**Kick-off: twin-boom pusher target aircraft**

Our customer runs air-defence training ranges and needs an unmanned, radio-controlled practice target. It must take off from and land on a mown or paved strip. Damage is part of the job, so spare wings must fit any aircraft without hand fitting. They will buy 100 a year.

Targets:
- Span 2.7 to 3.3 m, so that crews can see it at training distance.
- Empty mass 22.5 kg, without any fuel or markers.
- At least 100 km/h in level flight, and 45 minutes in the air.
- 6 g when fully loaded, and a landing at 1.8 m/s sink.
- Propeller tips at least 200 mm off the ground when parked.
- No piece longer than 2.1 m when taken apart for the van. Two people rig it in 20 minutes with hand tools.
- It works in strong sun up to 40 °C and in rain.

It carries four of the range's smoke markers, each 19 mm in diameter, up to 190 mm long and 0.15 kg, lit by a two-core lead. It also carries the range's 125 g action camera, on the usual two-finger mount with an M5 screw, looking forward over the wing.

The loss of any one battery must not take away the controls. The propeller's drive must stop on command and when the radio link is lost.

Works cost should stay under 6,000 euros each, with tooling spread over the first two years.

We are a small-batch maker of plastic, wood and light-metal assemblies. We have no composite lay-up room, and our powder printer takes nothing longer than 380 mm.

**Design reasoning**

**What the aircraft must carry**

The brief's 22.5 kg, about 2.2 kg of fuel and 0.6 kg of markers make 25.3 kg. I size the structure at 28 kg, because a first airframe grows. At 6 g the wing lifts 6 × 28 × 9.81 = 1,650 N. A landing at 1.8 m/s brings ½ × 28 × 1.8² = 45 J.

With a lift-to-drag ratio of 8 and a propeller efficiency of 0.6, cruise at 30 m/s needs about 1.7 kW at the shaft. An electric drive would need some 1.3 kWh, or over 6 kg of cells. A full tank of petrol weighs 2.2 kg, so the engine burns petrol.

**Engine behind, tail above its wash**

A bought 61 cc flat twin gives 5.2 kW at 8,500 rpm, which is 5.8 N m. It drives a 22 × 10 inch propeller directly. The pitch speed is 0.254 × 8,500 / 60 = 36 m/s, or 130 km/h.

The booms stand 515 mm either side of the middle, which leaves 218 mm between propeller tip and boom. A tailplane at boom height would lie in the propeller's wash. I put it on top of two fins, where its underside is about 100 mm above the propeller disc. The camera stands on its middle and looks forward, 15° down.

**A wing that fits the van**

A one-piece wing is nearly 3 m long and fails the 2.1 m limit. A joint in the middle would put the greatest bending moment into a field joint. I divide the wing at 760 mm each side instead.

The centre section has one 34 × 1.9 mm tube of 7075-T6. Ignoring the wing's own weight, half the lift acts 0.65 m out: 824 N × 0.65 m = 536 N m. Over a section modulus of 1,457 mm³ that is 368 MPa, under the alloy's yield of about 500.

At the joint the moment is about 106 N m. The panel slides on a 30 mm joiner, ground to 0.1 mm of play in a honed sleeve; the joiner sees 94 MPa. One M5 screw holds the panel and an 8 mm pin sets its incidence. Further out, two spruce caps of 20 × 4 mm on a plywood web carry 58 N m at about 20 MPa; spruce crushes along the grain at about 35.

**Skins we can make**

Moulded glass-epoxy would be lighter, but we have no lay-up room, and buying it in works against the cost aim. The skins are vacuum-formed ABS: 1.8 mm on the pod, 1.2 mm on the wing and 0.8 mm on the tail. Forming needs one-sided tools and shapes that pull off them, so each body is split into halves that lean in from the seam. The router trims the edges.

ABS is too soft to carry the bending, so spars, webs and ribs do that alone. Laser-cut birch plywood gives ribs and frames that slot together and set their own positions. Bare, it would soak up fuel and rain, so the pod's frame, the hinge spars and the ribs at the panel joints, at the ailerons' outer ends and at the wingtips get a coat of petrol-proof polyurethane varnish: 1.2 m² at 35 g, or about 40 g. Faces to be bonded are masked. Pieces with curved or hollow shapes, such as hoops, wing beams and control surfaces, are laser-sintered in PA12, which needs no tool at 100 a year. Ailerons and elevators exceed 380 mm, so each is two lengths joined by a spigot.

Carbon tubes of the same sections would save about 0.6 kg in spar and booms. I keep aluminium for cost.

**Balance**

Engine, booms and tail all lie behind the balance point. I want the centre of gravity at 30% of the 416 mm mean chord. A steel slug of 70 × 80 mm in the nose weighs 2.4 kg; without it the balance point would move about 100 mm aft. Three 0.12 kg plates under the hatch trim it, each worth about 1% of the chord.

The tank's middle lies within 10 mm of the balance point, so burning fuel hardly moves it. The nose wheel carries about a fifth of the weight.

**Booms and tail loads**

At full elevator and 36 m/s I allow 150 N on the tailplane. Each 35 × 1.2 mm boom bends with 75 N × 0.74 m = 56 N m, or 56 MPa where it is ground for its socket. The tailplane's 20 × 1 mm tube sees about 70 MPa. Each boom is pushed 257 mm into a socket and held by one M5 cross bolt.

**Landing gear**

The main legs are one bow of 8 mm 7075-T6 plate, which is its own spring. Inside bend radii of 50 and 100 mm are at least six thicknesses. At 52 mm width its modulus is 555 mm³, so it yields near 280 N m. I estimate 210 N m in the specified landing.

A rigid nose leg would pass its share of the landing straight into a plywood bulkhead. A trailing fork with a coil spring moves the wheel 75 mm as the force rises from 60 to 295 N. That absorbs about 14 J, against a fifth of 45 J, or 9 J.

**Controls**

One type of standard servo, 1.1 N m rated and 3.2 N m peak, works everything. With a hinge-moment coefficient of 0.2 at full travel:

- Aileron: 794 Pa × 0.043 m² × 0.07 m × 0.2 = 0.48 N m.
- Elevator half: about 0.27 N m.
- Rudder: about 0.18 N m.

These rods run 1:1. Steering works through 24 and 40 mm arms, so it has 1.8 N m. A side force of half the 55 N wheel load, on 50 mm of trail, asks 1.4 N m. A servo saver gives way to knocks at 5 N m. The throttle needs little torque and shares the servo to keep one spare part.

Nylon grows more than the wood behind it. Only the middle hinge lug locates each surface, with 0.6 mm of play. The outer slots have 3 mm.

**Power and leads**

Two 7.4 V, 3 Ah packs feed the servos, each through its own switch and ideal diode. Packs, switches, plugs and diodes are rated for 50 A, so that one pack can feed every servo. A third feeds only the ignition, through a relay that opens on command, on loss of signal or on loss of servo power. The compass sits on a raised shelf, about 150 mm from the power leads. Wing and tail leads run inside, with latching plugs at the panel joints and boom ends. Fuel hoses are clipped at both ends.

**Building and servicing it**

1. Slot and bond the plywood frame, varnish it, strap in tank and packs, and bond on the lower shell.
2. Fit landing gear, engine, hoses and equipment tray, then bond on the upper shell.
3. Bolt on the centre wing with four M6 bolts.
4. Mate the plugs, slide on the panels and push in the booms with the tail.
5. Fit rods, propeller, fairing and hatch, and check the balance.

Six M3 screws open the hatch over the batteries. Six more lift the wing fairing, which is also the lid of the engine bay.

**Check against the brief**

- Span: met, 2.99 m over the marker clips.
- Empty mass: missed. I estimate 25.2 kg against 22.5. With 2.2 kg of fuel and 0.6 kg of markers that makes 28.0 kg, all that the structure is sized for. Formed skins, aluminium tubes and nose ballast are the price of our processes and this layout. Carbon tubes would recover only 0.6 of the 2.7 kg, so I put it to the customer: can the range work with 25.2 kg, or should we rework skins, tubes and balance at a higher price?
- 100 km/h: to be tested; pitch speed is 130 km/h.
- 45 minutes: to be tested. The tank holds about 2.9 litres, which allows 3.9 l/h.
- 6 g: to be tested. The spars pass by calculation; the bonded airframe needs a proof load.
- Landing at 1.8 m/s: to be drop-tested. The nose spring works close to its stress limit at the stop.
- Propeller clearance: met, 287 mm less up to about 20 mm as the loaded main legs spread.
- Longest piece: met, 1.86 m, the centre wing with its joiners.
- Rigging in 20 minutes: to be tested; two panel screws, two boom bolts, four wing bolts, four latching plugs, eight leads to plug in under the hatch and the fairing, and the twelve screws of these two covers.
- Interchangeable wings: to be tested on the first batch.
- Mown or paved strip: to be tested, on 130 and 120 mm wheels.
- Markers: fit met; the tubes have a 20 mm bore and about 210 mm between lead hole and pin hole. A marker could slide out of the open end, so a 3.2 × 32 mm split pin crosses it, a new one for each marker. Firing is to be tested.
- Camera: mount met; view to be tested.
- Loss of one battery: to be tested, and no aircraft flies before it is tried on one pack. All eight servos stalled at 4 A each draw 32 A, and with 1 A for autopilot and radios and 2 A to light a marker it is 35 A, or about 40 A from a full pack at 8.4 V. A 30 A pack would carry normal flight but fall 10 A short of that, so the servo supply is rated for 50 A.
- Engine stop: provided by the relay, to be tested.
- Sun and rain: to be tested. The surfaces float on their hinges. The plywood is varnished where fuel or water can reach it.
- 100 a year: not shown. No piece that we make needs an injection mould, but the hours of printing, forming and bonding per aircraft have yet to be worked out against two aircraft a week.
- Cost: not costed. Formed ABS, laser-cut plywood, aluminium tube and one servo type serve it. Before release I need a priced parts list with labour, and tooling spread over the first 200 aircraft, to hold against the 6,000 euros.

**Open points**

The model below does not yet contain this:

- Weight: holds up release until the customer accepts 25.2 kg or the rework is done, which would touch most of the airframe.

design.py (build123d, millimetres) builds the pieces and their assembly, and ends with product, the parts list, where each made piece names the folder of its shop programs. Its other words: bodies: what moves as one, the first standing still; joins: how the copies of a body hold; joints: a tree, each at 0 in the pose drawn; stops: copies that meet at the end of a range; loops: pins that close a linkage; rolls: how it runs on the floor; springs: their two ends; cables: drawn only; order: each copy with the way it comes from, and how far; show: about six seconds of the product at work; along: threaded on before the wire is fixed; yearly: how many are made in a year; spec: the ratings, loads, sizes and flows of such a product; drives: what moves each axis; tools: tool points with their payload; balances: it walks, flies, swims or balances. Part 1 of 5:

FILE: design.py
"""Twin-boom pusher target aircraft. x runs to the left wingtip, y aft from the nose, z up from the runway.

Airframe pieces keep the aircraft's stations in y, and have their origin on the pod's seam or on a chord plane.
"""
import functools
import math
from bisect import bisect

from build123d import *


HANDS = (1, -1)  # left, right
BOND = 0.1  # glue line
PLAY = 0.2  # tabs in slots, tubes in bonded seats
GAP = 0.5  # round hatches and covers
BUTT = 0.15  # how far a formed skin stops short of its seam
LEAD_IN = 0.5  # chamfer on what is pushed in
LID_HOLE_D, SKIN_HOLE_D, LINK_HOLE_D, M5_HOLE, M6_HOLE = 3.4, 4.5, 3.2, 5.5, 6.6

# ---------------------------------------------------------------- pod: heights are from its seam
SEAM_Z = 470
POD_ROWS = [  # y, half width, height over the seam, depth under it, fullness above, fullness below
    (20, 0, 0, 0, 0.6, 0.6), (35, 14, 17, 14, 0.6, 0.6), (70, 30, 40, 33, 0.6, 0.6), (140, 54, 76, 57, 0.6, 0.62),
    (260, 88, 125, 84, 0.62, 0.65), (420, 118, 163, 100, 0.63, 0.68), (620, 137, 177, 103, 0.63, 0.7),
    (820, 143, 174, 100, 0.63, 0.72), (1020, 140, 165, 97, 0.64, 0.75), (1200, 130, 157, 93, 0.67, 0.79),
    (1330, 117, 152, 87, 0.72, 0.8), (1440, 102, 149, 72, 0.77, 0.8), (1545, 86, 146, 53, 0.8, 0.8)]
NOSE_Y, POD_END = POD_ROWS[0][0], POD_ROWS[-1][0]
POD_LEAN = {1: 0.07, -1: 0.1}  # both halves lean in from the seam: the chine, and the draft
POD_WALL = 1.8
POD_FIT = POD_WALL + BOND
CAP_Y = 70  # seam of the nose cap
HATCH_Y, FAIRING_Y, HATCH_Z, HATCH_R = 225, 818, 75, 20
BAY_Y, FAIRING_END = 1398, 1514  # behind the wing the fairing is the lid of the engine bay
HOOPS = {  # first and last y, height of the feet, and the y and height of each pair of screws
    "front": (212, 252, 50, [(243, 98)]), "middle": (440, 460, 55, [(450, 88)]),
    "main": (798, 838, 55, [(808, 88), (828, 130)]), "rear": (1490, 1526, 90, [(1501, 124)])}
HOOP_T, REAR_HOOP_T, HOOP_WEB_T, HOOP_WEBS = 3, 4.5, 5, {"front": 8, "middle": 18, "main": 18}  # the rear one has no web, so that a key reaches the firewall screws
VENT_X, VENT_Y, VENT_W, VENT_L = 71, 1510, 18, 36  # openings in the tail's lower corners, which let out warm air and fuel vapour
ANTENNA_Y, ANTENNA_L = 545, 140
SWITCH_AT, FILLER_AT, BREATHER_AT = (650, -0.87), (1100, 0.8), (1182, -0.34)  # y, and place round the lower shell
PACK_SWITCHES_AT, ARMING_AT = ((530, 0.87), (590, 0.87)), (700, 0.87)  # on the left flank
PACK_SWITCH_DEPTH, PACK_SWITCH_TAB = 20, 7
FLANK_SCREW = (225, 0.67)  # one in each flank of the lower shell
FLANK_BLOCK = (24, -47, -28)  # length, foot and top of the block behind it
BLEND_LEGS, BLEND_REACH, BLEND_EDGE = (20, 10), {1: 0.4, -1: 0.32}, 1.5  # wing root blend: at the nose and at its ends; how far over and under the wing; its edges

# Plywood frame
FRAME_X, FRAME_T, FRAME_LAP = 54, 4, -10  # inner face, thickness, height at which frames and bulkheads halve
FRAME_TOP = [(260, 30), (340, 52), (620, 52), (860, 84)]
FRAME_HORN = [(396, 52), (416, 112), (450, 112), (470, 52)]  # it lifts the compass 150 mm from the power leads and the steering servo
FRAME_WINDOWS = [(218, 260, -15, 15), (440, 600, -80, -40), (620, 820, -80, -40), (475, 640, -5, 38), (660, 855, -5, 45), (925, 965, -16, 22),
                 (1022, 1112, -50, 50), (1132, 1226, -50, 50), (1290, 1400, -4, 32), (1420, 1515, -30, 28)]
BULKHEADS = {"nose": (200, 6), "steering": (398, 6), "front wing": (876, 4), "rear wing": (1250, 4), "fire": (POD_END - 6, 6)}  # y, thickness
DOUBLER, STEERING_DOUBLER = (98, 85, 6), (2 * FRAME_X - PLAY, 68, 6)  # behind the screws of the engine and of the nose leg
END_TABS = {"nose": [-5], "fire": [-15, 50]}
STEERING_SILL = -14  # the tiller and its pushrod pass over it
DECKS = {  # first and last y, height of the top, thickness
    "battery": (215, 365, -26, 4), "satellite": (410, 456, 104, 4), "steering": (450, 565, -20, 6), "rail": (774, 806, -20, 6),
    "front wing": (912, 958, 68, 12), "rear wing": (1267, 1313, 68, 12), "tank": (990, 1249, -66, 4), "engine": (1325, 1480, 50, 6)}
TAB = 20
STRINGER_W, STRINGER_T, STRINGER_Z = 10, 6, 1
BALLAST_D, BALLAST_L, BALLAST_Z, BALLAST_BOLT_X = 70, 80, 8, 20
TRIM_PLATE, TRIM_PLATES, TRIM_Z, TRIM_BOLT_X = (80, 40, 5), 3, 48, 28  # each moves the centre of gravity by 1% of the mean chord

# Equipment
TRAY_Y, TRAY_END, TRAY_T, TRAY_SCREWS = 540, 856, 3, [(x, y) for y in (552, 790) for x in (-45, 45)]
TRAY_Z = DECKS["steering"][2] + TRAY_T
PAD_T, STRAP_W, STRAP_T, BAY_W = 3, 20, 1.2, 102
PACK, PACK_Y, PACK_X, PACK_STRAPS = (34, 105, 18), 300, (-34, 0, 34), (272, 318)
PACK_STOP = (80, 6, 9)
TANK, TANK_R, TANK_STRAPS = (BAY_W, 240, 132), 15, (1065, 1180)  # its stopper looks forward, so that the clunk lies aft in a climb
TANK_Y = BULKHEADS["rear wing"][0] - PAD_T - TANK[1] / 2
TANK_STOP, TANK_END_PAD = (44, 6), (BAY_W - 2 * TANK_R, 26)  # height and thickness of the front stop; the rear wing bulkhead is the other
HOSE_D, HOSE_BORE, HOSE_LAP, HOSE_TURN, HOSE_CLIP = 6, 3, 6, 42, (5.8, 7, 4)  # the lap is on nipples of 4 mm
BOARD, BOARD_FRONT, BOARD_CORNER, BOARD_Y, BOARD_LIFT = (76, 128, 1.6), -49, 3, 785, 5
BOARD_HOLES = [(x, y) for y in (-44, 56) for x in (-33, 33)]
SERVO_PLUGS = {name: (8 * k - 28, -28) for k, name in enumerate((
    "right aileron", "right rudder", "right elevator", "steering", "throttle", "left elevator", "left rudder", "left aileron"))}
BOARD_PLUGS = {"autopilot": (0, -42), "pack 1": (-2, 34), "pack 2": (18, 34), "ignition pack": (-30, 30), "switch": (-30, 16), "ignition": (-31.5, 4),
               "autopilot 2": (0, 54), "arming": (31, 68), "left stores": (17, 73), "right stores": (-17, 73)}
AUTOPILOT, AUTOPILOT_Y, AUTOPILOT_PORTS = (50, 82, 16), 675, (-18, -6, 6, 18)
RADIO, RADIO_Y, RADIO_X = (28, 46, 12), 588, (-36, 0, 36)
SATELLITE, IGNITION, IGNITION_Y, IGNITION_PORTS = (44, 44, 12), (70, 50, 25), 1362, (-20, -16, 28)  # supply, sensor, plug leads

# ---------------------------------------------------------------- wing: heights are from its chord plane
WING_Z = 586  # also the axis of the booms
APEX_Y, ROOT_CHORD = 840, 540
TIP_X, TIP_Y, TIP_CHORD = 1465, 1225, 260
BOOM_X, JOINT_X = 515, 760  # the outer panels come off at the joint
WING_THICK = (0.07, 0.053)  # of the chord, over and under the chord plane
WING_WALL, NOSE_LAND = 1.2, 0.3  # the router leaves a land along the leading edge
STRIP_T, CENTRE_STRIP_T, STRIP_START = 1.2, 1.8, 80  # the strips on which both skins lap at each leading edge; the wing's begin inside the pod
SKIN_SCREW = (172, 935)

# Inside the wing
SPAR_Y, SPAR_Z, SPAR_D, SPAR_WALL = 1165, 3, 34, 1.9
SLIDE = 0.1  # play of the field joints, whose bores are honed and whose tubes are ground
JOINER_D, JOINER_WALL, JOINER_L, JOINER_NUT_L, JOINER_NUT_HEAD = 30, 2, 340, 14, 2
JOINER_SCREW, JOINER_NUT_PIN = (JOINER_L - JOINER_NUT_L) / 2, (8, 4, 5)  # from the joint; place, size and depth of the hole that clocks the nut
SLEEVE_L, SLEEVE_STOP, SLEEVE_COLLARS, SLEEVE_SADDLE = 174, 4, (16, 32), (9, 4)  # collars: their lengths; saddle: its start behind the axis, its wall
SLEEVE_LIP = 62
MAIN_SHARE, MAIN_WEB_X, CAP_T, CAP_W, CAP_TAPER_X = 0.3, 895, 4, (20, 8), 1010  # the outer spar: 60 N m at the sleeve's end at 6 g, 20 MPa in its caps
BEAMS, BEAM_X = {"front wing": 30, "rear wing": 26}, 185  # their widths, and half their span
WING_BOLT_X, WING_BOLT_SEAT = 36, 2
POST_D, POST_L, POST_WAY_D = 10, 28, 14  # a post on each beam passes the upper skin and holds down the fairing's flat waist
POST_HOLE_D = 4  # in the fairing, wide enough for the wing's play on its bolts
CRADLE_Y, CRADLE_END, CRADLE_W, CRADLE_PEGS, PEG_D = 1138, 1370, 46, (1245, 1295), 10
RIBS = {  # inner face, thickness, y of the lightening holes and cable ways
    "inner": (BEAM_X, 6, (1040, 1100, 1215)), "middle": (350, 4, (975, 1075, 1120, 1210, 1262)),
    "boom": (BOOM_X - CRADLE_W / 2 - 6, 6, (1030, 1108, 1206)), "end": (JOINT_X - 6, 6, (1080, 1225)), "root": (JOINT_X, 6, (1080, 1120, 1225)), "sleeve": (1002, 4, (1135, 1170, 1250, 1290, 1330)),
    "outer": (1200, 3, (1205, 1295, 1345)), "aileron": (1390, 3, (1245, 1322, 1360)), "tip": (TIP_X - 9, 9, ())}
CENTRE_RIB_T, RIB_RIM, INNER_RIB_RIM = 12, 7, 14  # rims: from the skin to a lightening hole
FRONT_WEB, WEB_T = ((BEAM_X + 0.7, 991), (JOINT_X - 0.7, 1119)), 4
REAR_WEBS = {"inner": ((BEAM_X + 0.7, 1293), (BOOM_X - CRADLE_W / 2 - 0.5, 1326)), "outer": ((BOOM_X + CRADLE_W / 2 + 0.3, 1331), (JOINT_X - 0.5, 1356))}
PIN_Y, PIN_D, PIN_L, PLUG_Y, PLUG_D, PLUG_L, PLUG_WAY_D = 1335, 8, 30, 1280, 16, 14, 22
LOOM_X, LOOM_Y = 88, 1215

# Wingtips
TIP_PLATE, TIP_PLATE_T = [(1209, 4), (1302, 72), (1546, 68), (1485, 4), (1518, -62), (1284, -60)], 2
TIP_SCREWS, TIP_LEAD_Y, TIP_HOLE_Z = (1255, 1320, 1400), 1365, 2
HOLDERS = [(1305, 50), (1270, -42)]  # front end and height of each tube; they are empty
HOLDER_D, HOLDER_WALL, HOLDER_L, HOLDER_NOSE, HOLDER_CLIPS, HOLDER_PORT, HOLDER_PORT_D = 22, 1, 250, 55, (105, 180), 24, 5
HOLDER_BREAK = 0.3  # of the tubes' cut edges
HOLDER_PIN, HOLDER_PIN_D, HOLDER_PIN_L, STORE_KG = 12, 3.2, 32, 0.15  # a split pin across the open end keeps the store in
CLIP_AXIS, CLIP_REACH, CLIP_LEGS = 13.3, 18.5, 1.8

# ---------------------------------------------------------------- booms and tail
BOOM_D, BOOM_WALL, BOOM_Y, BOOM_END = 35, 1.2, 1228, 2090
SOCKET_D, SOCKET_END, BOOM_BOLT_Y, BOOM_BOLT_D = 38, 1485, 1455, 5.3
BOOM_BLOCK_L, BOOM_BLOCK_WAY = 14, (9, 18, 7)  # at the bolt; height, width and depth of its cable way
BUNG_HEAD, BUNG_SPINE = (34, 22, 3), (8, 2.4)  # the head's diameter, flats and thickness; width and wall of the two spines
TAIL_Z, TAIL_Y, TAIL_CHORD, TAIL_THICK, TAIL_WALL = 960, 2165, 235, 25, 0.8
ELBOW_R = 15  # of the corner between fin and tailplane
TAIL_X, FIN_TOP = BOOM_X - ELBOW_R, TAIL_Z - WING_Z - ELBOW_R
FIN_ROOT, FIN_Y, FIN_CHORD, FIN_THICK = 24, 1885, 373, 36  # where the skins begin, over the boom's axis
FIN_HEAD = 320  # where they end
FOOT_D, FOOT_Y, FOOT_TAIL_D, FIN_LAP, FIN_SHELL = 40, 1879, 26, 12, 2.2
TUBE_D, TUBE_WALL, FIN_SPAR, FIN_BOSS = 12, 1, (22, 345, 0.11), (24, 16, 80)  # the fin's spar, and the socket on which it stands
TAIL_SPAR_D, TAIL_SPAR_Y, TAIL_SADDLE, TAIL_PLUG = 20, 2198, 6, 15  # it fills the section and is bonded to both skins; 70 MPa at full elevator
TAIL_SPIGOT_Y, TAIL_SPIGOT, TAIL_RIB_TAB = 2188, 7, 4
TAIL_RIB_X, TAIL_RIB_T, TAIL_END_T, TAIL_SCREWS, TAIL_SCREW_SEAT, TAIL_LEAD_Y = 330, 3, 10, (2222, 2300), 12, 2260
CAMERA, CAMERA_PIVOT, CAMERA_TILT, CAMERA_SCREWS, CAMERA_SEAT = (66, 28, 49), (2155, 26), 15, (2214, 2240), 13

# ---------------------------------------------------------------- controls
HINGE_D, HINGE_SPAR, HINGE_SKIN, REAR_SPAR_T, WIRE_INSET = 3, 12, 6, 3, 4  # wire; how far spar and skins end ahead of it
LUG_W, LUG_R, LUG_EYE_D, LUG_TANG, FLAP_WALL, FLAP_EDGE = 6, 3.5, 3.3, 5, 1, 2
LUG_PLAY, LUG_FLOAT = 0.6, 3  # the middle lug locates a surface; the slots of the outer two let the nylon grow and shrink
HORN_T, HORN_FOOT = 3, (5, 23, 2)  # the tongue: from, to, and how far past the middle
ARM_R, ARM_INNER_R, SAVER_R, TILLER_R, ARM_T, ARM_TOP = 32, 22, 24, 40, 3, 17.4
LONG_LINK, SHORT_LINK, BALL_W, ROD_D, ROD_END, ROD_THREAD = 120, 84, 7, 3, 12, 14
SERVO_L, SERVO_W, SERVO_UP, SERVO_DOWN, SERVO_MID, SERVO_EAR_T = 40.4, 20, 10, 26.7, -10.1, 2.5  # standard servo
SERVO_HOLES = [(SERVO_MID + x, y) for x in (-24.75, 24.75) for y in (-5, 5)]
COVER_L, COVER_W, COVER_T, COVER_MID = 72, 62, 2.5, -5
COVER_SCREWS = [(SERVO_MID + x, COVER_MID + z) for x in (-31, 31) for z in (-26, 26)]
BOX_RIB, BOX_RIB_T, BOX_RIB_RIM = COVER_W / 2 + 4, 1.6, 4  # the two ribs of each servo box
GROMMET_D, GROMMET_LIP, GROMMET_BARB = 12, 2, 0.8  # push-in grommets: hole, wall and flange, and the barb behind the panel
LEAD_PORT_D, LEAD_PORT_BORE = 26, 6  # the plug caps pass the firewall, and split grommets close the holes
PILOT_D = 2.4  # for 2.9 mm tapping screws

# ---------------------------------------------------------------- landing gear
MAIN_Y, TRACK, CAMBER, MAIN_TYRE, NOSE_TYRE = 1305, 816, 6, (130, 30), (120, 22)
BOW_T, BOW_TOP, BOW_SLOPE, BOW_R, BOW_KNEE_R, BOW_W, BOW_END_W, BOW_TAB = 8, -85, 49, 100, 50, 52, 28, 20
BOW_PAD = (76, 46, 86)  # width of the middle, which takes the bolts; the x at which it begins and ends to narrow
BOW_BOLTS = [(x, y) for y in (-28, 28) for x in (-36, 36)]
GEAR_SEAT_T, GEAR_SEATS, GEAR_PLATE_T, GEAR_TABS, GEAR_TAB = 9, 2, 12, (-30, 30), 24  # 150 N m of wheel drag puts 5 MPa on the tabs
CHEEK_T, CHEEK_TOP, GEAR_WINDOW = 6, [(1385, -48), (1340, -12)], (44, 40, 12)  # doublers round the tabs; the opening in plate and seat
HUB_D, HUB_SEAT_D, HUB_W, HUB_FLANGE, HUB_DISH_D, HUB_HOLES, HUB_HOLE_D, HUB_HOLE_R = 70, 62, 22, 3, 54, 6, 10, 19
BEARING_D, BEARING_RING_D, BEARING_W, BEARING_SEAT = 22, 12.5, 7, 21.99  # 608-2RS bearings, in K7 seats; the spacers hold them both ways
AXLE_D, AXLE_FIT, AXLE_L, AXLE_THREAD, AXLE_HEAD, AXLE_COLLAR = 8, 7.98, 50, 16, (13, 3), 1
SPACER_D, SPACER_BORE, SHORT_SPACER, LONG_SPACER, BOW_AXLE_D = 12, 8.1, 4, 12, 8.2
HUB_CORE = 2 * BEARING_W + SHORT_SPACER
STEM_Y, STEM_D, STEM_FIT, STEM_FOOT, NOSE_WHEEL_Y = 380, 12, 11.97, 236, 430
BLOCK_W, BLOCK_FRONT, BLOCK_Z, BLOCK_H, BLOCK_BOLTS = 52, 14, -75, 60, [(x, z) for z in (10, 50) for x in (-18, 18)]
BLOCK_THREAD, BUSH_D, BUSH_L, COLLAR_D, TILLER_H, CROSS_PIN_D = 11, 14, 12, 20, 11, 3
STEM_SHOULDER = (18, 3, 8)  # under the lower bush: diameter, land and cone
KNEE_Y, KNEE_Z, LEG_RAKE, LEG_W, LEG_TOP, KNEE_R, KNEE_TOE, KNEE_PIN_D = 317, 127, 14, 25.6, 264, 9, 12, 6
LEG_DEPTH, LEG_HEEL, SPRING_V, SPRING_TOP, SPRING_BORE, LEG_WINDOW = 26, 20, 33, 108, 22, (64, 104, 12)  # along and across the leg, from the knee
SPRING_D, SPRING_WIRE, SPRING_FREE, SPRING_COILS = 21, 4.2, 111, 13.5  # the wheel lifts at 60 N and is home at 295 N, after 75 mm and 14 J
SEAT_R, SEAT_PIN = 12, (8, 9)  # the dome on the fork, on which the spring's end swivels, and its shank
FORK_GAP, FORK_CHEEK, FORK_BRIDGE, FORK_BRIDGE_T, FORK_EYE_R, FORK_CORNER = 26, 4, 54, 10, 10, 6.5

# ---------------------------------------------------------------- engine
ENGINE_Z, STANDOFF_L, STANDOFF_D, STANDOFF_FOOT, STANDOFF_THREAD = 566, 45, 12, (18, 5), 14
ENGINE_BOLTS = [(x, z) for z in (-33.5, 33.5) for x in (-39, 39)]  # 78 x 67 mount, M5
MOUNT_T, CYLINDER_Y, CYLINDER_STAGGER, CYLINDER_X, PORT_X, PORT_Z, PORT_BOLT, HUB_Y = 6, 75, 7, 96, 62, -29, 15, 148
CARB_Y, CARB_W, CARB_INLET, MUFFLER = -20, 34, (-10, -32, -25), (44, 76, 32)
PROP_R, PROP_PITCH, PROP_HUB, PROP_BOLT_R, PROP_PILOT, PROP_ANGLE = 279, 254, (50, 26), 14.5, 10, 4  # 22 x 10 inch
PROP_BLADE = [(12, 30, 19), (45, 38, 13), (80, 46, 8.5), (130, 48, 6), (190, 40, 4.2), (245, 27, 2.6), (PROP_R, 10, 1.2)]  # radius, chord, thickness
PROP_WASHER_T, SPINNER_D, SPINNER_L, BACKPLATE_T, SPINNER_SEAT = 4, 74, 88, 3, 76

UP, AFT, LEFT = Vector(0, 0, 1), Vector(0, 1, 0), Vector(1, 0, 0)
ON_FLOOR = (Align.CENTER, Align.CENTER, Align.MIN)
HANGING = (Align.CENTER, Align.CENTER, Align.MAX)


# ================================================================ curves, lofts and places
def sin(degrees):
    return math.sin(math.radians(degrees))


def cos(degrees):
    return math.cos(math.radians(degrees))


def root(f, low, high):
    """Where f changes its sign between low and high."""
    rising = f(low) < 0
    for _ in range(24):
        mid = (low + high) / 2
        low, high = (mid, high) if (f(mid) < 0) == rising else (low, mid)
    return low


def steps(low, high, count):
    return [low + (high - low) * k / count for k in range(count + 1)]


def closed(*items):
    """A closed wire through edges and points in their order; straight lines bridge the gaps."""
    ends = [(i @ 0, i @ 1) if isinstance(i, Edge) else (Vector(i), Vector(i)) for i in items]
    edges = []
    for item, (_, last), (first, _) in zip(items, ends, ends[1:] + ends[:1]):
        edges += [item] * isinstance(item, Edge) + ([Edge.make_line(last, first)] if (last - first).length > 1e-4 else [])
    return Wire(edges)


def spline(points):
    return Edge.make_spline([Vector(p) for p in points])


def sheet_face(*items):
    """The face inside closed(*items), looking up."""
    face = Face(closed(*items))
    return face if face.normal_at().Z > 0 else -face


def both_sides(*runs):
    """An outline that is symmetric about x = 0, from the curves (lists of points) of its left side."""
    return sheet_face(*(spline(run) for run in runs), *(spline([(-x, y) for x, y in run[::-1]]) for run in runs[::-1]))


def block(xs, ys, zs):
    """A box between two x, two y and two z."""
    return Solid.make_box(*(abs(b - a) for a, b in (xs, ys, zs)), Plane((min(xs), min(ys), min(zs))))


def rod(start, way, length, d):
    return Solid.make_cylinder(d / 2, length, Plane(Vector(start), z_dir=way))


def facing(point, way, across=None):
    """The place at a point whose z looks that way."""
    return Location(Plane(Vector(point), x_dir=across, z_dir=way))


def spot(place, x=0.0, y=0.0, z=0.0):
    return (place * Pos(x, y, z)).position


def heading(place, x=0.0, y=0.0, z=0.0):
    return spot(place, x, y, z) - place.position


POD_AT, WING_AT, TAIL_AT = Pos(0, 0, SEAM_Z), Pos(0, 0, WING_Z), Pos(0, 0, TAIL_Z)
FIN_AT = {hand: facing((hand * BOOM_X, 0, WING_Z), -LEFT, UP) for hand in HANDS}  # x up the fin; z * hand looks inward
ENGINE_AT = Pos(0, POD_END + STANDOFF_L, ENGINE_Z)
FLIP = Rot(180, 0, 0)


@functools.cache
def pod_row(y):
    """The row of POD_ROWS at any y, on smooth curves."""
    knots, u = [math.sqrt(r[0] - NOSE_Y) for r in POD_ROWS], math.sqrt(y - NOSE_Y)
    k = min(bisect(knots, u), len(knots) - 1) - 1

    def slope(i, c):
        a, b = max(i - 1, 0), min(i + 1, len(knots) - 1)
        rates = [(POD_ROWS[q][c] - POD_ROWS[p][c]) / (knots[q] - knots[p]) for p, q in ((a, i), (i, b)) if p != q]
        return (rates[0] * (knots[b] - knots[i]) + rates[-1] * (knots[i] - knots[a])) / (knots[b] - knots[a])

    h = knots[k + 1] - knots[k]
    t = (u - knots[k]) / h
    return [(1 + 2 * t) * (1 - t) ** 2 * POD_ROWS[k][c] + t * (1 - t) ** 2 * h * slope(k, c)
            + t * t * (3 - 2 * t) * POD_ROWS[k + 1][c] + t * t * (t - 1) * h * slope(k + 1, c) for c in range(1, 6)]


def pod_skin(y, t, side):
    """The outer skin over (side 1) or under (-1) the seam; t is 0 on the middle line and +-1 at the seam."""
    width, up, down, full_up, full_down = pod_row(y)
    high, full = (up, full_up) if side > 0 else (-down, full_down)
    s, q = abs(t), 1 - abs(t)
    across = s ** 3 + 3 * q * s * s * (1 - POD_LEAN[side]) + 3 * q * q * s * full
    return Vector(math.copysign(width * across, t), y, high * (3 * q * s * s * full + 3 * q * q * s + q ** 3))


def pod_normal(y, t, side):
    across = pod_skin(y, t + 1e-4, side) - pod_skin(y, t - 1e-4, side)
    return across.cross(pod_skin(y + 0.01, t, side) - pod_skin(y - 0.01, t, side)).normalized() * side


def pod_point(y, t, side, depth=0.0):
    """The same, depth inside the skin, and still at y."""
    side = -1 if abs(t) == 1 else side
    point = pod_skin(y, t, side)
    if depth:
        n = pod_normal(y, t, side)
        point -= Vector(n.X, 0, n.Z) * (depth / (1 - n.Y ** 2))
    return Vector(point.X, y, 0) if abs(t) == 1 else point


def pod_round(y, z, depth=0.0):
    """The t at which the skin has the height z."""
    side = 1 if z > 0 else -1
    return root(lambda t: pod_point(y, t, side, depth).Z - z, 0, 1)


def pod_x(y, z, depth=0.0):
    return pod_point(y, pod_round(y, z, depth), 1 if z > 0 else -1, depth).X


def pod_z(x, y, side, depth=0.0):
    return pod_point(y, root(lambda t: pod_point(y, t, side, depth).X - abs(x), 0, 1) if x else 0, side, depth).Z


def on_pod(y, t, side):
    """The place on the skin whose z looks out."""
    normal = pod_normal(y, t, side)
    return facing(pod_skin(y, t, side), normal, normal.cross(AFT).cross(normal))


def pod_arch(y, side, depth=0.0, way=1):
    return Edge.make_spline([pod_point(y, way * t, side, depth) for t in steps(-1, 1, 24)], parameters=list(range(25)))


@functools.cache
def pod_shell(side, first, last, outer=0.0, inner=POD_WALL):
    """The layer between two depths of one half of the pod."""
    stations = steps(first, last, max(round((last - first) / 35), 4))
    return Solid.make_loft([closed(pod_arch(y, side, outer), pod_arch(y, side, inner, -1)) for y in stations])


def pod_body(depth, stations):
    return Solid.make_loft([closed(pod_arch(y, 1, depth), pod_arch(y, -1, depth, -1)) for y in stations])


class Foil:
    """A straight-tapered lifting surface, mirrored about x = 0: span along x, chord along y, thickness along z."""

    def __init__(self, first, last, wall):
        """first, last: x, leading edge, chord, height over and under the chord plane."""
        self.first, self.last, self.wall = first, last, wall

    def row(self, x):
        f = (abs(x) - self.first[0]) / (self.last[0] - self.first[0])
        return [a + (b - a) * f for a, b in zip(self.first[1:], self.last[1:])]

    def y(self, x, share):
        """The y at that share of the chord."""
        return self.row(x)[0] + share * self.row(x)[1]

    def point(self, x, t, side, depth=0.0):
        """A point of the NACA four-digit outline, depth inside the skin; t runs from nose (0) to tail (1)."""
        lead, chord, up, down = self.row(x)
        chord, high = chord - 2 * self.wall, (up if side > 0 else down) - self.wall
        z = high * (2.969 * t - 1.26 * t ** 2 - 3.516 * t ** 4 + 2.843 * t ** 6 - 1.036 * t ** 8)
        rise = high * (2.969 - 2.52 * t - 14.064 * t ** 3 + 17.058 * t ** 5 - 8.288 * t ** 7)
        out = (self.wall - depth) / math.hypot(rise, 2 * chord * t)
        return Vector(x, lead + self.wall + chord * t * t - rise * out, (z + 2 * chord * t * out) * side)

    def z(self, x, y, side, depth=0.0):
        if y <= self.y(x, 0) + depth:
            return 0
        return self.point(x, root(lambda t: self.point(x, t, side, depth).Y - y, 0, 1) if y < self.y(x, 1) - self.wall else 1, side, depth).Z

    def middle(self, x, y):
        """The height halfway between the skins, and half the depth."""
        up, down = self.z(x, y, 1), self.z(x, y, -1)
        return (up + down) / 2, (up - down) / 2

    def curve(self, x, side, depth=0.0, way=1, end=1.0):
        ts = steps(0, end, 20)[::way]
        ways = [(self.point(x, t + 1e-5, side, depth) - self.point(x, t - 1e-5, side, depth)) * (way * end / 20 / 2e-5) for t in (ts[0], ts[-1])]
        return Edge.make_spline([self.point(x, t, side, depth) for t in ts], ways, parameters=list(range(21)), scale=False)

    def band(self, x, side):
        """The section of one skin."""
        outer, inner = self.curve(x, side), self.curve(x, side, self.wall, -1)
        return closed(outer, (x, self.y(x, 1), side * self.wall), (x, self.y(x, 1), 0), inner)

    def outline(self, x, depth=0.0, end=1.0):
        return closed(self.curve(x, 1, depth, 1, end), self.curve(x, -1, depth, -1, end))

    def skin(self, side, *stations):
        return Solid.make_loft([self.band(x, side) for x in stations], ruled=True)

    def body(self, *stations, depth=0.0, end=1.0):
        return Solid.make_loft([self.outline(x, depth, end) for x in stations], ruled=True)

    def room(self, *stations):
        """What a part that is bonded to the skins may fill."""
        return self.body(*stations, depth=self.wall + BOND, end=0.97)

    def nose_strip(self, first, last, end, thick):
        """A channel that lines the leading edge, as far back as t = end."""
        def section(x):
            outer, inner = self.wall + BOND, self.wall + BOND + thick
            return closed(self.curve(x, -1, outer, -1, end), self.curve(x, 1, outer, 1, end), self.curve(x, 1, inner, -1, end), self.curve(x, -1, inner, 1, end))

        return Solid.make_loft([section(first), section(last)], ruled=True)

    def rib(self, x):
        """The section of room() as a flat face, with the chord along its x."""
        up, down = ([(p.Y, p.Z) for p in (self.point(x, t, side, self.wall + BOND) for t in steps(0, 0.97, 30))] for side in (1, -1))
        return sheet_face(spline(down[:0:-1] + up))


WING = Foil((0, APEX_Y, ROOT_CHORD, *(ROOT_CHORD * t for t in WING_THICK)), (TIP_X, TIP_Y, TIP_CHORD, *(TIP_CHORD * t for t in WING_THICK)), WING_WALL)
TAIL_ROW = (TAIL_Y, TAIL_CHORD, TAIL_THICK / 2, TAIL_THICK / 2)
TAIL = Foil((0, *TAIL_ROW), (TAIL_X, *TAIL_ROW), TAIL_WALL)
FIN = Foil((FIN_ROOT, FIN_Y, FIN_CHORD, FIN_THICK / 2, FIN_THICK / 2), (FIN_TOP, *TAIL_ROW), TAIL_WALL)
MAIN_WEB = tuple((x, WING.y(x, MAIN_SHARE)) for x in (MAIN_WEB_X, RIBS["tip"][0] - 0.5))
# The strips behind the leading edges: foil, ends, and how far they reach. The 380 mm printer splits them
STRIP_X = {"centre": steps(STRIP_START, RIBS["end"][0], 2), "panel": steps(sum(RIBS["root"][:2]), RIBS["tip"][0], 2), "tail": steps(TAIL_END_T - TAIL_X, TAIL_X - TAIL_END_T, 3)}
STRIP_END = {"centre": 0.19, "panel": 0.18, "tail": 0.21, "fin": 0.19}
STRIPS = {"inner": (WING, *STRIP_X["centre"][:2], STRIP_END["centre"]), "boom": (WING, *STRIP_X["centre"][1:], STRIP_END["centre"]),
          "root": (WING, *STRIP_X["panel"][:2], STRIP_END["panel"]), "tip": (WING, *STRIP_X["panel"][1:], STRIP_END["panel"]),
          "tailplane": (TAIL, *STRIP_X["tail"][1:3], STRIP_END["tail"]), "fin": (FIN, FIN_ROOT + FIN_LAP, FIN_HEAD - FIN_LAP, STRIP_END["fin"])}


class Flap:
    """A control surface. Its own z is the hinge line, its x runs aft."""

    def __init__(self, foil, span, chords, lugs, horn, travel, split=None):
        self.foil, self.span, self.lugs, self.horn, self.travel, self.split = foil, span, lugs, horn, travel, split
        ys = [foil.y(x, 1) - chord for x, chord in zip(span, chords)]
        heights, self.radii = zip(*(foil.middle(x, y) for x, y in zip(span, ys)))
        self.ends = [Vector(x, y, sum(heights) / 2) for x, y in zip(span, ys)]
        self.way, self.length = (self.ends[1] - self.ends[0]).normalized(), (self.ends[1] - self.ends[0]).length
        self.aft = UP.cross(self.way)

    def place(self, hand=1):
        """Where it lies on its foil."""
        flip = lambda v: Vector(hand * v.X, v.Y, v.Z)
        return facing(flip(self.ends[0]), flip(self.way), flip(self.aft))

    def along(self, x):
        """How far along the hinge the station x lies."""
        return (x - self.span[0]) / self.way.X

    def y(self, x, ahead=0.0):
        """The y of a line that far ahead of the hinge."""
        return self.ends[0].Y + self.way.Y * self.along(abs(x)) - ahead / self.way.X

    def section(self, z, inset):
        """A round nose, and flat flanks to the trailing edge."""
        r = self.radii[0] + (self.radii[1] - self.radii[0]) * z / self.length
        a, b = (spot(self.place().inverse(), x, self.foil.y(x, 1)) for x in self.span)
        chord, edge = a.X + (b.X - a.X) * (z - a.Z) / (b.Z - a.Z), FLAP_EDGE / 2
        lean = math.degrees(math.asin(r / math.hypot(chord, edge)) - math.atan2(edge, chord))
        r, edge = r - inset, edge / 2 if inset else edge
        tail = (r - edge * cos(lean)) / sin(lean)
        nose = Edge.make_three_point_arc((r * sin(lean), r * cos(lean), z), (-r, 0, z), (r * sin(lean), -r * cos(lean), z))
        return closed(nose, (tail, -edge, z), (tail, edge, z))

    def wedge(self, first, last, inset=0.0):
        """Its body between two stations."""
        long = Solid.make_loft([self.section(z, inset) for z in (-50, self.length + 50)], ruled=True)
        return long & self.place().inverse() * block((first, last), (0, 3000), (-50, 50))

    def spar_line(self, first, last):
        return [(x, self.y(x, HINGE_SPAR + REAR_SPAR_T / 2)) for x in (first, last)]


# Span, chords at both ends, hinge stations, the horn's station and the travel. The 380 mm printer splits the long ones
AILERON = Flap(WING, (768, 1388), (70, 70), (800, 1050, 1355), 925, 20, split=1078)
ELEVATOR = Flap(TAIL, (2, TAIL_X - 2), (58, 58), (35, 225, 465), 172, 20, split=250)
RUDDER = Flap(FIN, (FIN_ROOT + 3, FIN_HEAD - 3), (70, 56), (55, 200, 290), 171, 25)


class Linkage:
    """Servo arm, pushrod and horn: a four-bar that stands square at neutral."""

    def __init__(self, pivot, axis, out, way, length, reach=ARM_R, horn=None, tilt=0):
        """pivot: on the driven axis, level with the horn's face; out: along the horn; way: toward the servo; horn: its length, if not the arm's reach."""
        way, arm = way * cos(tilt) + out * sin(tilt), out * cos(tilt) - way * sin(tilt)
        self.ratio = (horn or reach) / reach
        horn_pin = pivot + out * (horn or reach)
        arm_pin = horn_pin + way * length
        self.pivot, self.axis, self.out, self.length = pivot, axis, out, length
        self.servo = facing(arm_pin - arm * reach - axis * ARM_TOP, axis, axis.cross(arm))
        self.balls = [facing(pin + axis * (BALL_W / 2), axis, way * sign) for pin, sign in ((arm_pin, -1), (horn_pin, 1))]
        self.rod = self.balls[0] * facing((ROD_END, 0, 0), LEFT)


def flap_linkage(flap, place, side, lead_forward, length, tilt):
    """side: the flank, in the flap's y, that carries the horn."""
    axis = heading(place, z=side if lead_forward else -side)
    return Linkage(spot(place, z=flap.along(flap.horn)) + axis * (HORN_T / 2), axis, heading(place, y=side), heading(place, x=-1), length, tilt=tilt)


# Each control surface: its kind, its place, the flank of its horn, and the place of its foil
FLAPS = {"left aileron": (AILERON, WING_AT * AILERON.place(1), -1, WING_AT), "right aileron": (AILERON, WING_AT * AILERON.place(-1), 1, WING_AT),
         "left elevator": (ELEVATOR, TAIL_AT * ELEVATOR.place(1), -1, TAIL_AT), "right elevator": (ELEVATOR, TAIL_AT * ELEVATOR.place(-1), 1, TAIL_AT),
         "left rudder": (RUDDER, FIN_AT[1] * RUDDER.place(), 1, FIN_AT[1]), "right rudder": (RUDDER, FIN_AT[-1] * RUDDER.place(), -1, FIN_AT[-1])}
RIGGING = {AILERON: (True, LONG_LINK, 3), ELEVATOR: (False, SHORT_LINK, 0), RUDDER: (True, LONG_LINK, 1)}
LINKS = {name: flap_linkage(flap, place, side, *RIGGING[flap]) for name, (flap, place, side, _) in FLAPS.items()}
LINKS["steering"] = Linkage(spot(POD_AT, 0, STEM_Y, DECKS["steering"][2] + ARM_TOP), UP, LEFT, AFT, LONG_LINK, SAVER_R, TILLER_R)
LINKS["throttle"] = Linkage(spot(POD_AT, 0, POD_END + STANDOFF_L + CARB_Y, DECKS["engine"][2] + ARM_TOP), UP, LEFT, -AFT, LONG_LINK, ARM_INNER_R)
SIDE = {1: "left", -1: "right"}


# ================================================================ pod
WING_LIFT = WING_Z - SEAM_Z


def wing_junction(side, y):
    """The x at which the pod meets the wing's upper (1) or lower (-1) skin."""
    point = lambda t: pod_point(y, t, 1, POD_WALL if side > 0 else 0)
    return point(root(lambda t: point(t).Z - WING_LIFT - WING.z(point(t).X, y, side, -GAP), 0.02, 0.9)).X


@functools.cache
def wing_root():
    """The y at which the leading and the trailing edge leave the pod."""
    return [root(lambda y: WING.y(pod_x(y, WING_LIFT, POD_WALL), share) - y, APEX_Y, POD_END) for share in (0, 1)]


def hatch_edge(inset, last):
    """The left edge of the hatch, from its round front corner aft."""
    corner = [(pod_x(y, HATCH_Z) - HATCH_R + (HATCH_R - inset) * sin(a), y)
              for a in steps(0, 90, 6) for y in [HATCH_Y + HATCH_R - (HATCH_R - inset) * cos(a)]]
    return [corner, [(pod_x(y, HATCH_Z) - inset, y) for y in steps(HATCH_Y + HATCH_R, last, 14)]]


def cheek_x(y, inset):
    return pod_x(y, HATCH_Z + (WING_LIFT - 7 - HATCH_Z) * (y - FAIRING_Y) / (wing_root()[0] - 2 - FAIRING_Y)) - inset


def cheek_edge(inset):
    """The edge that climbs from the hatch to the wing's leading edge."""
    return [(cheek_x(y, inset), y) for y in steps(FAIRING_Y, wing_root()[0] - 2, 4)]


def tail_edge(inset):
    """The side of the engine bay, and the round rear corner of the wing fairing."""
    side = [(pod_x(y, WING_LIFT - 2) - inset, y) for y in steps(BAY_Y, FAIRING_END - HATCH_R, 4)]
    x = side[-1][0] + inset - HATCH_R
    return side, [(x + (HATCH_R - inset) * cos(a), FAIRING_END - HATCH_R + (HATCH_R - inset) * sin(a)) for a in steps(0, 90, 6)]


def junction_edge(side, first):
    lead, trail = wing_root()
    return [(wing_junction(side, y), y) for y in (lead + first + (trail - 4 - lead - first) * s ** 1.8 for s in steps(0, 1, 18))]


@functools.cache
def blend_corners(share):
    """A section of the root blend, from its lower (-1) round the nose (0) to its upper end (1): its points on the wing, in the corner, and halfway and right up the pod."""
    side = 1 if share >= 0 else -1
    t, leg = abs(share) * BLEND_REACH[side], BLEND_LEGS[0] + (BLEND_LEGS[1] - BLEND_LEGS[0]) * share ** 2
    skin = lambda x, out=BUTT + GAP * (1 - abs(share)) ** 2: WING.point(x, t, side, -out)  # the glue is thickest where the trimmed skins meet
    clear = lambda point: point.Z + WING_LIFT - pod_z(point.X, point.Y, 1, -GAP)
    corner = skin(root(lambda x: clear(skin(x)), 30, 135))
    along = (skin(corner.X + leg) - corner).normalized()
    out = along.cross(skin(corner.X, 1) - corner).cross(along).normalized()
    turned_up = lambda reach, angle: corner + (along * cos(angle) + out * sin(angle)) * reach
    return corner + along * leg, corner, *[turned_up(reach, root(lambda angle: clear(turned_up(reach, angle)), 20, 178)) for reach in (leg / 2, leg)]


def blend_section(share):
    wing, corner, half, flank = blend_corners(share)
    axis = (wing - corner).cross(flank - corner)
    a, b = (axis.cross(way).normalized() * BLEND_EDGE for way in (wing - corner, half - flank))
    return closed(wing, Edge.make_three_point_arc(corner, half, flank), Edge.make_bezier(flank + b, corner + (a + b) / (1 + a.dot(b) / BLEND_EDGE ** 2), wing + a))


def pod_opening():
    cheek, (side, corner) = cheek_edge(0), tail_edge(0)
    return both_sides(*hatch_edge(0, FAIRING_Y), cheek, cheek[-1:] + junction_edge(-1, 9)[:1] + junction_edge(-1, 9)[2:] + side[:1], side, corner)


def hatch_outline():
    return both_sides(*hatch_edge(GAP, FAIRING_Y - GAP))


def fairing_outline():
    """It keeps clear of the root blends, so that it lifts off."""
    edge = spline([(flank.X, flank.Y) for *_, flank in map(blend_corners, steps(-1 / 8, 1, 18))])
    blend = [(point.X, point.Y) for point in (edge @ u + UP.cross(edge % u) * (1.5 * GAP) for u in steps(0.02, 1, 40))]
    cheek = [(cheek_x(y, GAP), y) for y in steps(FAIRING_Y, blend[0][1], 4)]
    return both_sides(cheek, blend + [(x, y) for x, y in junction_edge(1, 3) if y > blend[-1][1] + 8], *tail_edge(GAP))


def hoop_screws(name):
    return [on_pod(y, hand * pod_round(y, z), 1) for y, z in HOOPS[name][3] for hand in HANDS]


LID_SCREWS = [place for name in HOOPS for place in hoop_screws(name)]
HATCH_SCREWS, FAIRING_SCREWS = ([p for p in LID_SCREWS if (p.position.Y < FAIRING_Y) == front] for front in (True, False))
ANTENNA_AT, SWITCH_ON, ARMING_ON, FILLER_ON, BREATHER_ON, *PACK_SWITCHES_ON = (
    on_pod(y, t, -1) for y, t in ((ANTENNA_Y, 0), SWITCH_AT, ARMING_AT, FILLER_AT, BREATHER_AT, *PACK_SWITCHES_AT))
FLANK_SCREWS = [on_pod(FLANK_SCREW[0], hand * FLANK_SCREW[1], -1) for hand in HANDS]
BELLY_HOLES = [(ANTENNA_AT, 6.2), (SWITCH_ON, 6.2), (ARMING_ON, 6.2), (FILLER_ON, 10.2), (BREATHER_ON, 6.2), *[(place, 12.2) for place in PACK_SWITCHES_ON],
               *[(place, LID_HOLE_D) for place in FLANK_SCREWS]]


def belly_openings():
    with BuildSketch() as openings:
        with Locations((0, MAIN_Y)):
            RectangleRounded(150, BOW_PAD[0] + 6, 12)  # the main gear's bow
        with Locations((0, STEM_Y)):
            Circle(COLLAR_D / 2 + 1)
        with Locations(*[(hand * VENT_X, VENT_Y) for hand in HANDS]):
            RectangleRounded(VENT_W, VENT_L, 8)
    return openings.sketch


def make_lower_shell():
    with BuildPart() as shell:
        add(pod_shell(-1, CAP_Y + BUTT, POD_END - BUTT))
        split(bisect_by=Plane.XY.offset(-BUTT), keep=Keep.BOTTOM)
        extrude(belly_openings(), amount=200, dir=-UP, mode=Mode.SUBTRACT)
        for place, d in BELLY_HOLES:
            with Locations(place):
                Cylinder(d / 2, 10, mode=Mode.SUBTRACT)
    return shell.part


def make_upper_shell():
    with BuildPart() as shell:
        add(pod_shell(1, CAP_Y + BUTT, POD_END - BUTT))
        split(bisect_by=Plane.XY.offset(BUTT))
        extrude(pod_opening(), amount=200, dir=UP, mode=Mode.SUBTRACT)
    return shell.part


def lid(outline, first, last, screws):
    with BuildPart() as cover:
        add(pod_shell(1, first - 10, last + 10))
        extrude(outline, amount=200, dir=UP, mode=Mode.INTERSECT)
        with Locations(*screws):
            Cylinder(LID_HOLE_D / 2, 10, mode=Mode.SUBTRACT)
    return cover.part


def make_hatch():
    return lid(hatch_outline(), HATCH_Y, FAIRING_Y, HATCH_SCREWS)


def make_wing_fairing():
    with BuildPart() as fairing:
        add(lid(fairing_outline(), FAIRING_Y, FAIRING_END, FAIRING_SCREWS))
        with Locations(*[place.position for place in POST_SCREWS]):
            Cylinder(POST_HOLE_D / 2, 10, mode=Mode.SUBTRACT)
    return fairing.part


def make_nose_cap():
    with BuildPart() as cap:
        add(pod_body(0, [NOSE_Y + u * u for u in steps(0.6, math.sqrt(CAP_Y - NOSE_Y), 10)]))
        add(pod_body(POD_FIT, steps(CAP_Y - 2, CAP_Y + 12, 3)))  # lip for the shells
        add(pod_body(POD_FIT + 1.6, steps(NOSE_Y + 12, CAP_Y + 14, 6)), mode=Mode.SUBTRACT)
    return cap.part


def make_hoop(name):
    """An arch under the hatch or fairing; its feet are bonded to the upper shell."""
    first, last, feet, _ = HOOPS[name]
    with BuildPart() as hoop:
        add(pod_shell(1, first, last, POD_FIT, POD_FIT + (HOOP_T if name in HOOP_WEBS else REAR_HOOP_T)))
        if name in HOOP_WEBS:
            add(pod_shell(1, *[(first + last + way * HOOP_WEB_T) / 2 for way in (-1, 1)], POD_FIT + 1, POD_FIT + HOOP_T + HOOP_WEBS[name]))
        split(bisect_by=Plane.XY.offset(feet))
        with Locations(*[place * Pos(0, 0, -POD_FIT - 1.5) for place in hoop_screws(name)]):
            Cylinder(4.5, 7, align=HANGING)
            Cylinder(2, 20, mode=Mode.SUBTRACT)  # for the M3 inserts
    return hoop.part


def make_flank_block(hand):
    """It ties the lower shell to a side frame, behind the ballast."""
    y, (length, foot, top) = FLANK_SCREW[0], FLANK_BLOCK
    with BuildPart() as filler:
        add(pod_body(POD_FIT, steps(y - length, y + length, 4)))
        add(block((FRAME_X + FRAME_T, 100), (y - length / 2, y + length / 2), (foot, top)), mode=Mode.INTERSECT)
        with Locations(FLANK_SCREWS[0]):
            Cylinder(2, POD_FIT + 7, align=HANGING, mode=Mode.SUBTRACT)  # for an M3 insert
        if hand < 0:
            mirror(about=Plane.YZ, mode=Mode.REPLACE)
    return filler.part


def make_root_blend(hand):
    """Bonded round the wing's nose; it stands just clear of the pod."""
    with BuildPart() as blend:
        for side in BLEND_REACH:
            add(Solid.make_loft([blend_section(side * share) for share in steps(0, 1, 8)]))
        if hand < 0:
            mirror(about=Plane.YZ, mode=Mode.REPLACE)
    return blend.part


# ---------------------------------------------------------------- plywood frame
FRAME_Y, FRAME_END = sum(BULKHEADS["nose"]), BULKHEADS["fire"][0]
FRAME_MIDS = [hand * (FRAME_X + FRAME_T / 2) for hand in HANDS]
FRAME_AT = [POD_AT * facing((x - FRAME_T / 2, 0, 0), LEFT, AFT) for x in FRAME_MIDS]
STRINGER_AT = [POD_AT * Pos(0, 0, STRINGER_Z) * Rot(0, turn, 0) * Pos(0, 0, -STRINGER_T / 2) for turn in (0, 180)]
GEAR_LIFT = GEAR_SEATS * GEAR_SEAT_T
GEAR_PLATE_Z = BOW_TOP + GEAR_LIFT
GEAR_Y, CHEEK_X = sum(BULKHEADS["rear wing"]), FRAME_X - CHEEK_T  # plate and cheeks begin at the bulkhead
CHEEK_AT = [POD_AT * facing((x, 0, 0), LEFT, AFT) for x in (CHEEK_X, -FRAME_X)]
TANK_STOP_Y = TANK_Y - TANK[1] / 2 - PAD_T  # its rear face


def bulkhead_at(name):
    return POD_AT * facing((0, sum(BULKHEADS[name]), 0), -AFT, LEFT)


def deck_y(name):
    return sum(DECKS[name][:2]) / 2


def deck_at(name):
    return POD_AT * Pos(0, deck_y(name), DECKS[name][2] - DECKS[name][3])


def deck_tabs(name):
    """The y of each tab, from the deck's middle."""
    half = (DECKS[name][1] - DECKS[name][0]) / 2
    return [0] if half < 30 else steps(16 - half, half - 16, 1 if half < 100 else 2)


def gear_slots():
    """Closed slots for the gear plate's tabs, and room for the bow."""
    with BuildSketch() as slots:
        with Locations(*[(MAIN_Y + y, GEAR_PLATE_Z + GEAR_PLATE_T / 2) for y in GEAR_TABS]):
            Rectangle(GEAR_TAB + PLAY, GEAR_PLATE_T + PLAY)
        with Locations((MAIN_Y, BOW_TOP + 1)):
            Rectangle(BOW_PAD[0] + 4, 20, align=(Align.CENTER, Align.MAX))
    return slots.sketch

def make_side_frame():
    keel = [(y, pod_z(FRAME_X + FRAME_T, y, -1, POD_FIT)) for y in steps(FRAME_Y, FRAME_END, 40)]
    with BuildPart() as frame:
        with BuildSketch():
            add(sheet_face(spline(keel), (FRAME_END, FRAME_TOP[-1][1]), *FRAME_TOP[::-1], (FRAME_Y, FRAME_TOP[0][1])))
            add(sheet_face(*FRAME_HORN))
            for name, heights in END_TABS.items():
                y, t = BULKHEADS[name]
                with Locations(*[(y + t / 2, z) for z in heights]):
                    Rectangle(t, TAB)
            for name in ("steering", "front wing", "rear wing"):
                y, t = BULKHEADS[name]
                with Locations((y + t / 2, FRAME_LAP - 60)):
                    Rectangle(t + PLAY, 120, mode=Mode.SUBTRACT)
            for name, (_, _, top, t) in DECKS.items():
                with Locations(*[(deck_y(name) + y, top - t / 2) for y in deck_tabs(name)]):
                    Rectangle(TAB + PLAY, t + PLAY, mode=Mode.SUBTRACT)
            with Locations((TANK_STOP_Y - TANK_STOP[1] / 2, DECKS["tank"][2] + TANK_STOP[0] / 2)):
                Rectangle(TANK_STOP[1] + PLAY, TAB + PLAY, mode=Mode.SUBTRACT)
            add(gear_slots(), mode=Mode.SUBTRACT)
            for first, last, low, high in FRAME_WINDOWS:
                with Locations(((first + last) / 2, (low + high) / 2)):
                    RectangleRounded(last - first, high - low, 14, mode=Mode.SUBTRACT)
        extrude(amount=FRAME_T)
    return frame.part


def make_gear_cheek():
    keel = [(y, pod_z(FRAME_X + FRAME_T, y, -1, POD_FIT)) for y in steps(GEAR_Y, CHEEK_TOP[0][0], 6)]
    with BuildPart() as cheek:
        with BuildSketch():
            add(sheet_face(spline(keel), *CHEEK_TOP, (GEAR_Y, CHEEK_TOP[-1][1])))
            add(gear_slots(), mode=Mode.SUBTRACT)
        extrude(amount=CHEEK_T)
    return cheek.part


def stringer_x(y):
    return min(pod_x(y, STRINGER_Z + side * STRINGER_T / 2, POD_WALL + BOND / 2) for side in (1, -1))


def make_seam_stringer():
    """It backs the seam, so that both shells lap on it."""
    edge = [(stringer_x(y), y) for y in steps(FRAME_Y + PLAY, FRAME_END - PLAY, 30)]
    with BuildPart() as stringer:
        with BuildSketch():
            add(sheet_face(spline(edge), spline([(x - STRINGER_W, y) for x, y in edge[::-1]])))
        extrude(amount=STRINGER_T)
    return stringer.part


def bulkhead_face(name, inset=0.0):
    """The pod's inside, at whichever face of the bulkhead it is smaller."""
    y, t = BULKHEADS[name]

    def point(s, side):
        a, b = (pod_point(at, s, side, POD_FIT + inset) for at in (y, y + t))
        return min(a.X, b.X, key=abs), min(a.Z, b.Z, key=abs)

    return sheet_face(*(spline([point(s * side, side) for s in steps(-1, 1, 24)]) for side in (1, -1)))


def end_bulkhead_sketch(name):
    with BuildSketch() as sketch:
        add(bulkhead_face(name))
        with Locations(*[(x, z) for x in FRAME_MIDS for z in END_TABS[name]]):
            Rectangle(FRAME_T + PLAY + BOND, TAB + PLAY, mode=Mode.SUBTRACT)
    return sketch.sketch


def cross_bulkhead_sketch(name, top):
    """Halved into the frames, notched for the stringers, with a cable way in each side bay."""
    y, t = BULKHEADS[name]
    edge = min(stringer_x(y), stringer_x(y + t)) - STRINGER_W - BOND
    with BuildSketch() as sketch:
        add(bulkhead_face(name))
        with Locations((0, top + 100)):
            Rectangle(400, 200, mode=Mode.SUBTRACT)
        with Locations(*[(x, FRAME_LAP + 60) for x in FRAME_MIDS]):
            Rectangle(FRAME_T + PLAY, 120, mode=Mode.SUBTRACT)
        with Locations(*[(hand * (edge + 15), STRINGER_Z) for hand in HANDS]):
            Rectangle(30, STRINGER_T + PLAY, mode=Mode.SUBTRACT)
        with Locations(*[(hand * (FRAME_X + FRAME_T + edge) / 2, (top - 60) / 2) for hand in HANDS]):
            SlotOverall(top + 30, edge - FRAME_X - FRAME_T - 22, rotation=90, mode=Mode.SUBTRACT)
    return sketch.sketch


def make_nose_bulkhead():
    with BuildPart() as bulkhead:
        with BuildSketch():
            add(end_bulkhead_sketch("nose"))
            with Locations(*[(hand * BALLAST_BOLT_X, BALLAST_Z) for hand in HANDS]):
                Circle(M6_HOLE / 2, mode=Mode.SUBTRACT)
            with Locations(*[(hand * TRIM_BOLT_X, TRIM_Z) for hand in HANDS]):
                Circle(3.25, mode=Mode.SUBTRACT)  # M5 tee nuts
        extrude(amount=BULKHEADS["nose"][1])
    return bulkhead.part


def make_steering_bulkhead():
    with BuildPart() as bulkhead:
        with BuildSketch():
            add(cross_bulkhead_sketch("steering", FRAME_TOP[1][1]))
            with Locations((0, FRAME_LAP + 50)):
                Rectangle(2 * FRAME_X + 1, 100, mode=Mode.SUBTRACT)
            with Locations((0, STEERING_SILL + 50)):
                Rectangle(2 * FRAME_X, 100, mode=Mode.SUBTRACT)
            with Locations(*[(x, BLOCK_Z + z) for x, z in BLOCK_BOLTS]):
                Circle(M5_HOLE / 2, mode=Mode.SUBTRACT)
        extrude(amount=BULKHEADS["steering"][1])
    return bulkhead.part


def make_steering_doubler():
    width, height, t = STEERING_DOUBLER
    with BuildPart() as doubler:
        with BuildSketch():
            with Locations((0, STEERING_SILL - height / 2)):
                RectangleRounded(width, height, 4)
            with Locations(*[(x, BLOCK_Z + z) for x, z in BLOCK_BOLTS]):
                Circle(M5_HOLE / 2, mode=Mode.SUBTRACT)
        extrude(amount=t)
    return doubler.part


def make_wing_bulkhead(name):
    with BuildPart() as bulkhead:
        with BuildSketch():
            add(cross_bulkhead_sketch(name, FRAME_TOP[-1][1]))
            low = -65 if name == "front wing" else -15  # the rear one stops the tank and backs the gear plate
            with Locations((0, low)):
                RectangleRounded(80, 65 - low, 16, align=(Align.CENTER, Align.MIN), mode=Mode.SUBTRACT)
        extrude(amount=BULKHEADS[name][1])
    return bulkhead.part


ENGINE_LIFT = ENGINE_Z - SEAM_Z
FIREWALL_PORTS = [(0, ENGINE_LIFT + 8, 30), (ARM_INNER_R - 2, DECKS["engine"][2] + ARM_TOP + BALL_W / 2, 16),  # air, throttle rod
                  (CARB_INLET[0] - 2, 40, GROMMET_D + 4), *[(hand * 32, 8, LEAD_PORT_D) for hand in HANDS]]  # fuel and sensor, plug leads


def make_firewall(doubler=False):
    with BuildPart() as firewall:
        with BuildSketch():
            if doubler:
                with Locations((0, ENGINE_LIFT)):
                    RectangleRounded(*DOUBLER[:2], 12)
            else:
                add(end_bulkhead_sketch("fire"))
            with Locations(*[(x, ENGINE_LIFT + z) for x, z in ENGINE_BOLTS]):
                Circle(M5_HOLE / 2, mode=Mode.SUBTRACT)
            for x, z, d in FIREWALL_PORTS:
                with Locations((x, z)):
                    Circle(d / 2, mode=Mode.SUBTRACT)
        extrude(amount=DOUBLER[2] if doubler else BULKHEADS["fire"][1])
    return firewall.part


def deck_sketch(name, straps=()):
    first, last, _, _ = DECKS[name]
    with BuildSketch() as sketch:
        Rectangle(2 * FRAME_X, last - first)
        with Locations(*[(0, y) for y in deck_tabs(name)]):
            Rectangle(2 * (FRAME_X + FRAME_T), TAB)
        for y in straps:
            with Locations(*[(hand * (BAY_W / 2 + 5), y - deck_y(name)) for hand in HANDS]):
                Rectangle(10, STRAP_W + 2, mode=Mode.SUBTRACT)
    return sketch.sketch


def make_floor(name, straps):
    """The floor under the batteries or the tank."""
    with BuildPart() as floor:
        with BuildSketch():
            add(deck_sketch(name, straps))
            SlotOverall(DECKS[name][1] - DECKS[name][0] - 80, 22, rotation=90, mode=Mode.SUBTRACT)
        extrude(amount=DECKS[name][3])
    return floor.part


def make_battery_stop():
    with BuildPart() as stop:
        with BuildSketch():
            RectangleRounded(*PACK_STOP[:2], 1)
        extrude(amount=PACK_STOP[2])
    return stop.part


def make_tank_stop():
    height, t = TANK_STOP
    with BuildPart() as stop:
        with BuildSketch():
            Rectangle(2 * FRAME_X, height)
            Rectangle(2 * (FRAME_X + FRAME_T), TAB)
        extrude(amount=t)
    return stop.part


def make_satellite_shelf():
    with BuildPart() as shelf:
        extrude(deck_sketch("satellite"), amount=DECKS["satellite"][3])
    return shelf.part


def tray_pilots(name):
    return [(x, y - deck_y(name)) for x, y in TRAY_SCREWS if DECKS[name][0] < y < DECKS[name][1]]


def servo_holes(name, link):
    return [(p.X, p.Y) for p in (spot(deck_at(name).inverse() * LINKS[link].servo, *hole) for hole in SERVO_HOLES)]


def make_servo_deck(name, link):
    """A deck in which the steering or the throttle servo stands."""
    middle = spot(deck_at(name).inverse() * LINKS[link].servo, SERVO_MID)
    with BuildPart() as deck:
        with BuildSketch():
            add(deck_sketch(name))
            with Locations((middle.X, middle.Y)):
                Rectangle(SERVO_W + GAP, SERVO_L + GAP, mode=Mode.SUBTRACT)
            with Locations(*servo_holes(name, link), *tray_pilots(name)):
                Circle(1, mode=Mode.SUBTRACT)
        extrude(amount=DECKS[name][3])
    return deck.part


def make_tray_rail():
    with BuildPart() as rail:
        with BuildSketch():
            add(deck_sketch("rail"))
            with Locations(*tray_pilots("rail")):
                Circle(1, mode=Mode.SUBTRACT)
        extrude(amount=DECKS["rail"][3])
    return rail.part


def make_wing_plate():
    with BuildPart() as plate:
        with BuildSketch():
            add(deck_sketch("front wing"))
            with Locations(*[(hand * WING_BOLT_X, 0) for hand in HANDS]):
                Circle(4, mode=Mode.SUBTRACT)  # M6 tee nuts
        extrude(amount=DECKS["front wing"][3])
    return plate.part


def make_gear_plate():
    with BuildPart() as plate:
        with BuildSketch():
            Rectangle(2 * CHEEK_X, 2 * (MAIN_Y - GEAR_Y))
            with Locations(*[(0, y) for y in GEAR_TABS]):
                Rectangle(2 * (FRAME_X + FRAME_T), GEAR_TAB)
            RectangleRounded(*GEAR_WINDOW, mode=Mode.SUBTRACT)
            with Locations(*BOW_BOLTS):
                Circle(4, mode=Mode.SUBTRACT)  # M6 tee nuts
        extrude(amount=GEAR_PLATE_T)
    return plate.part
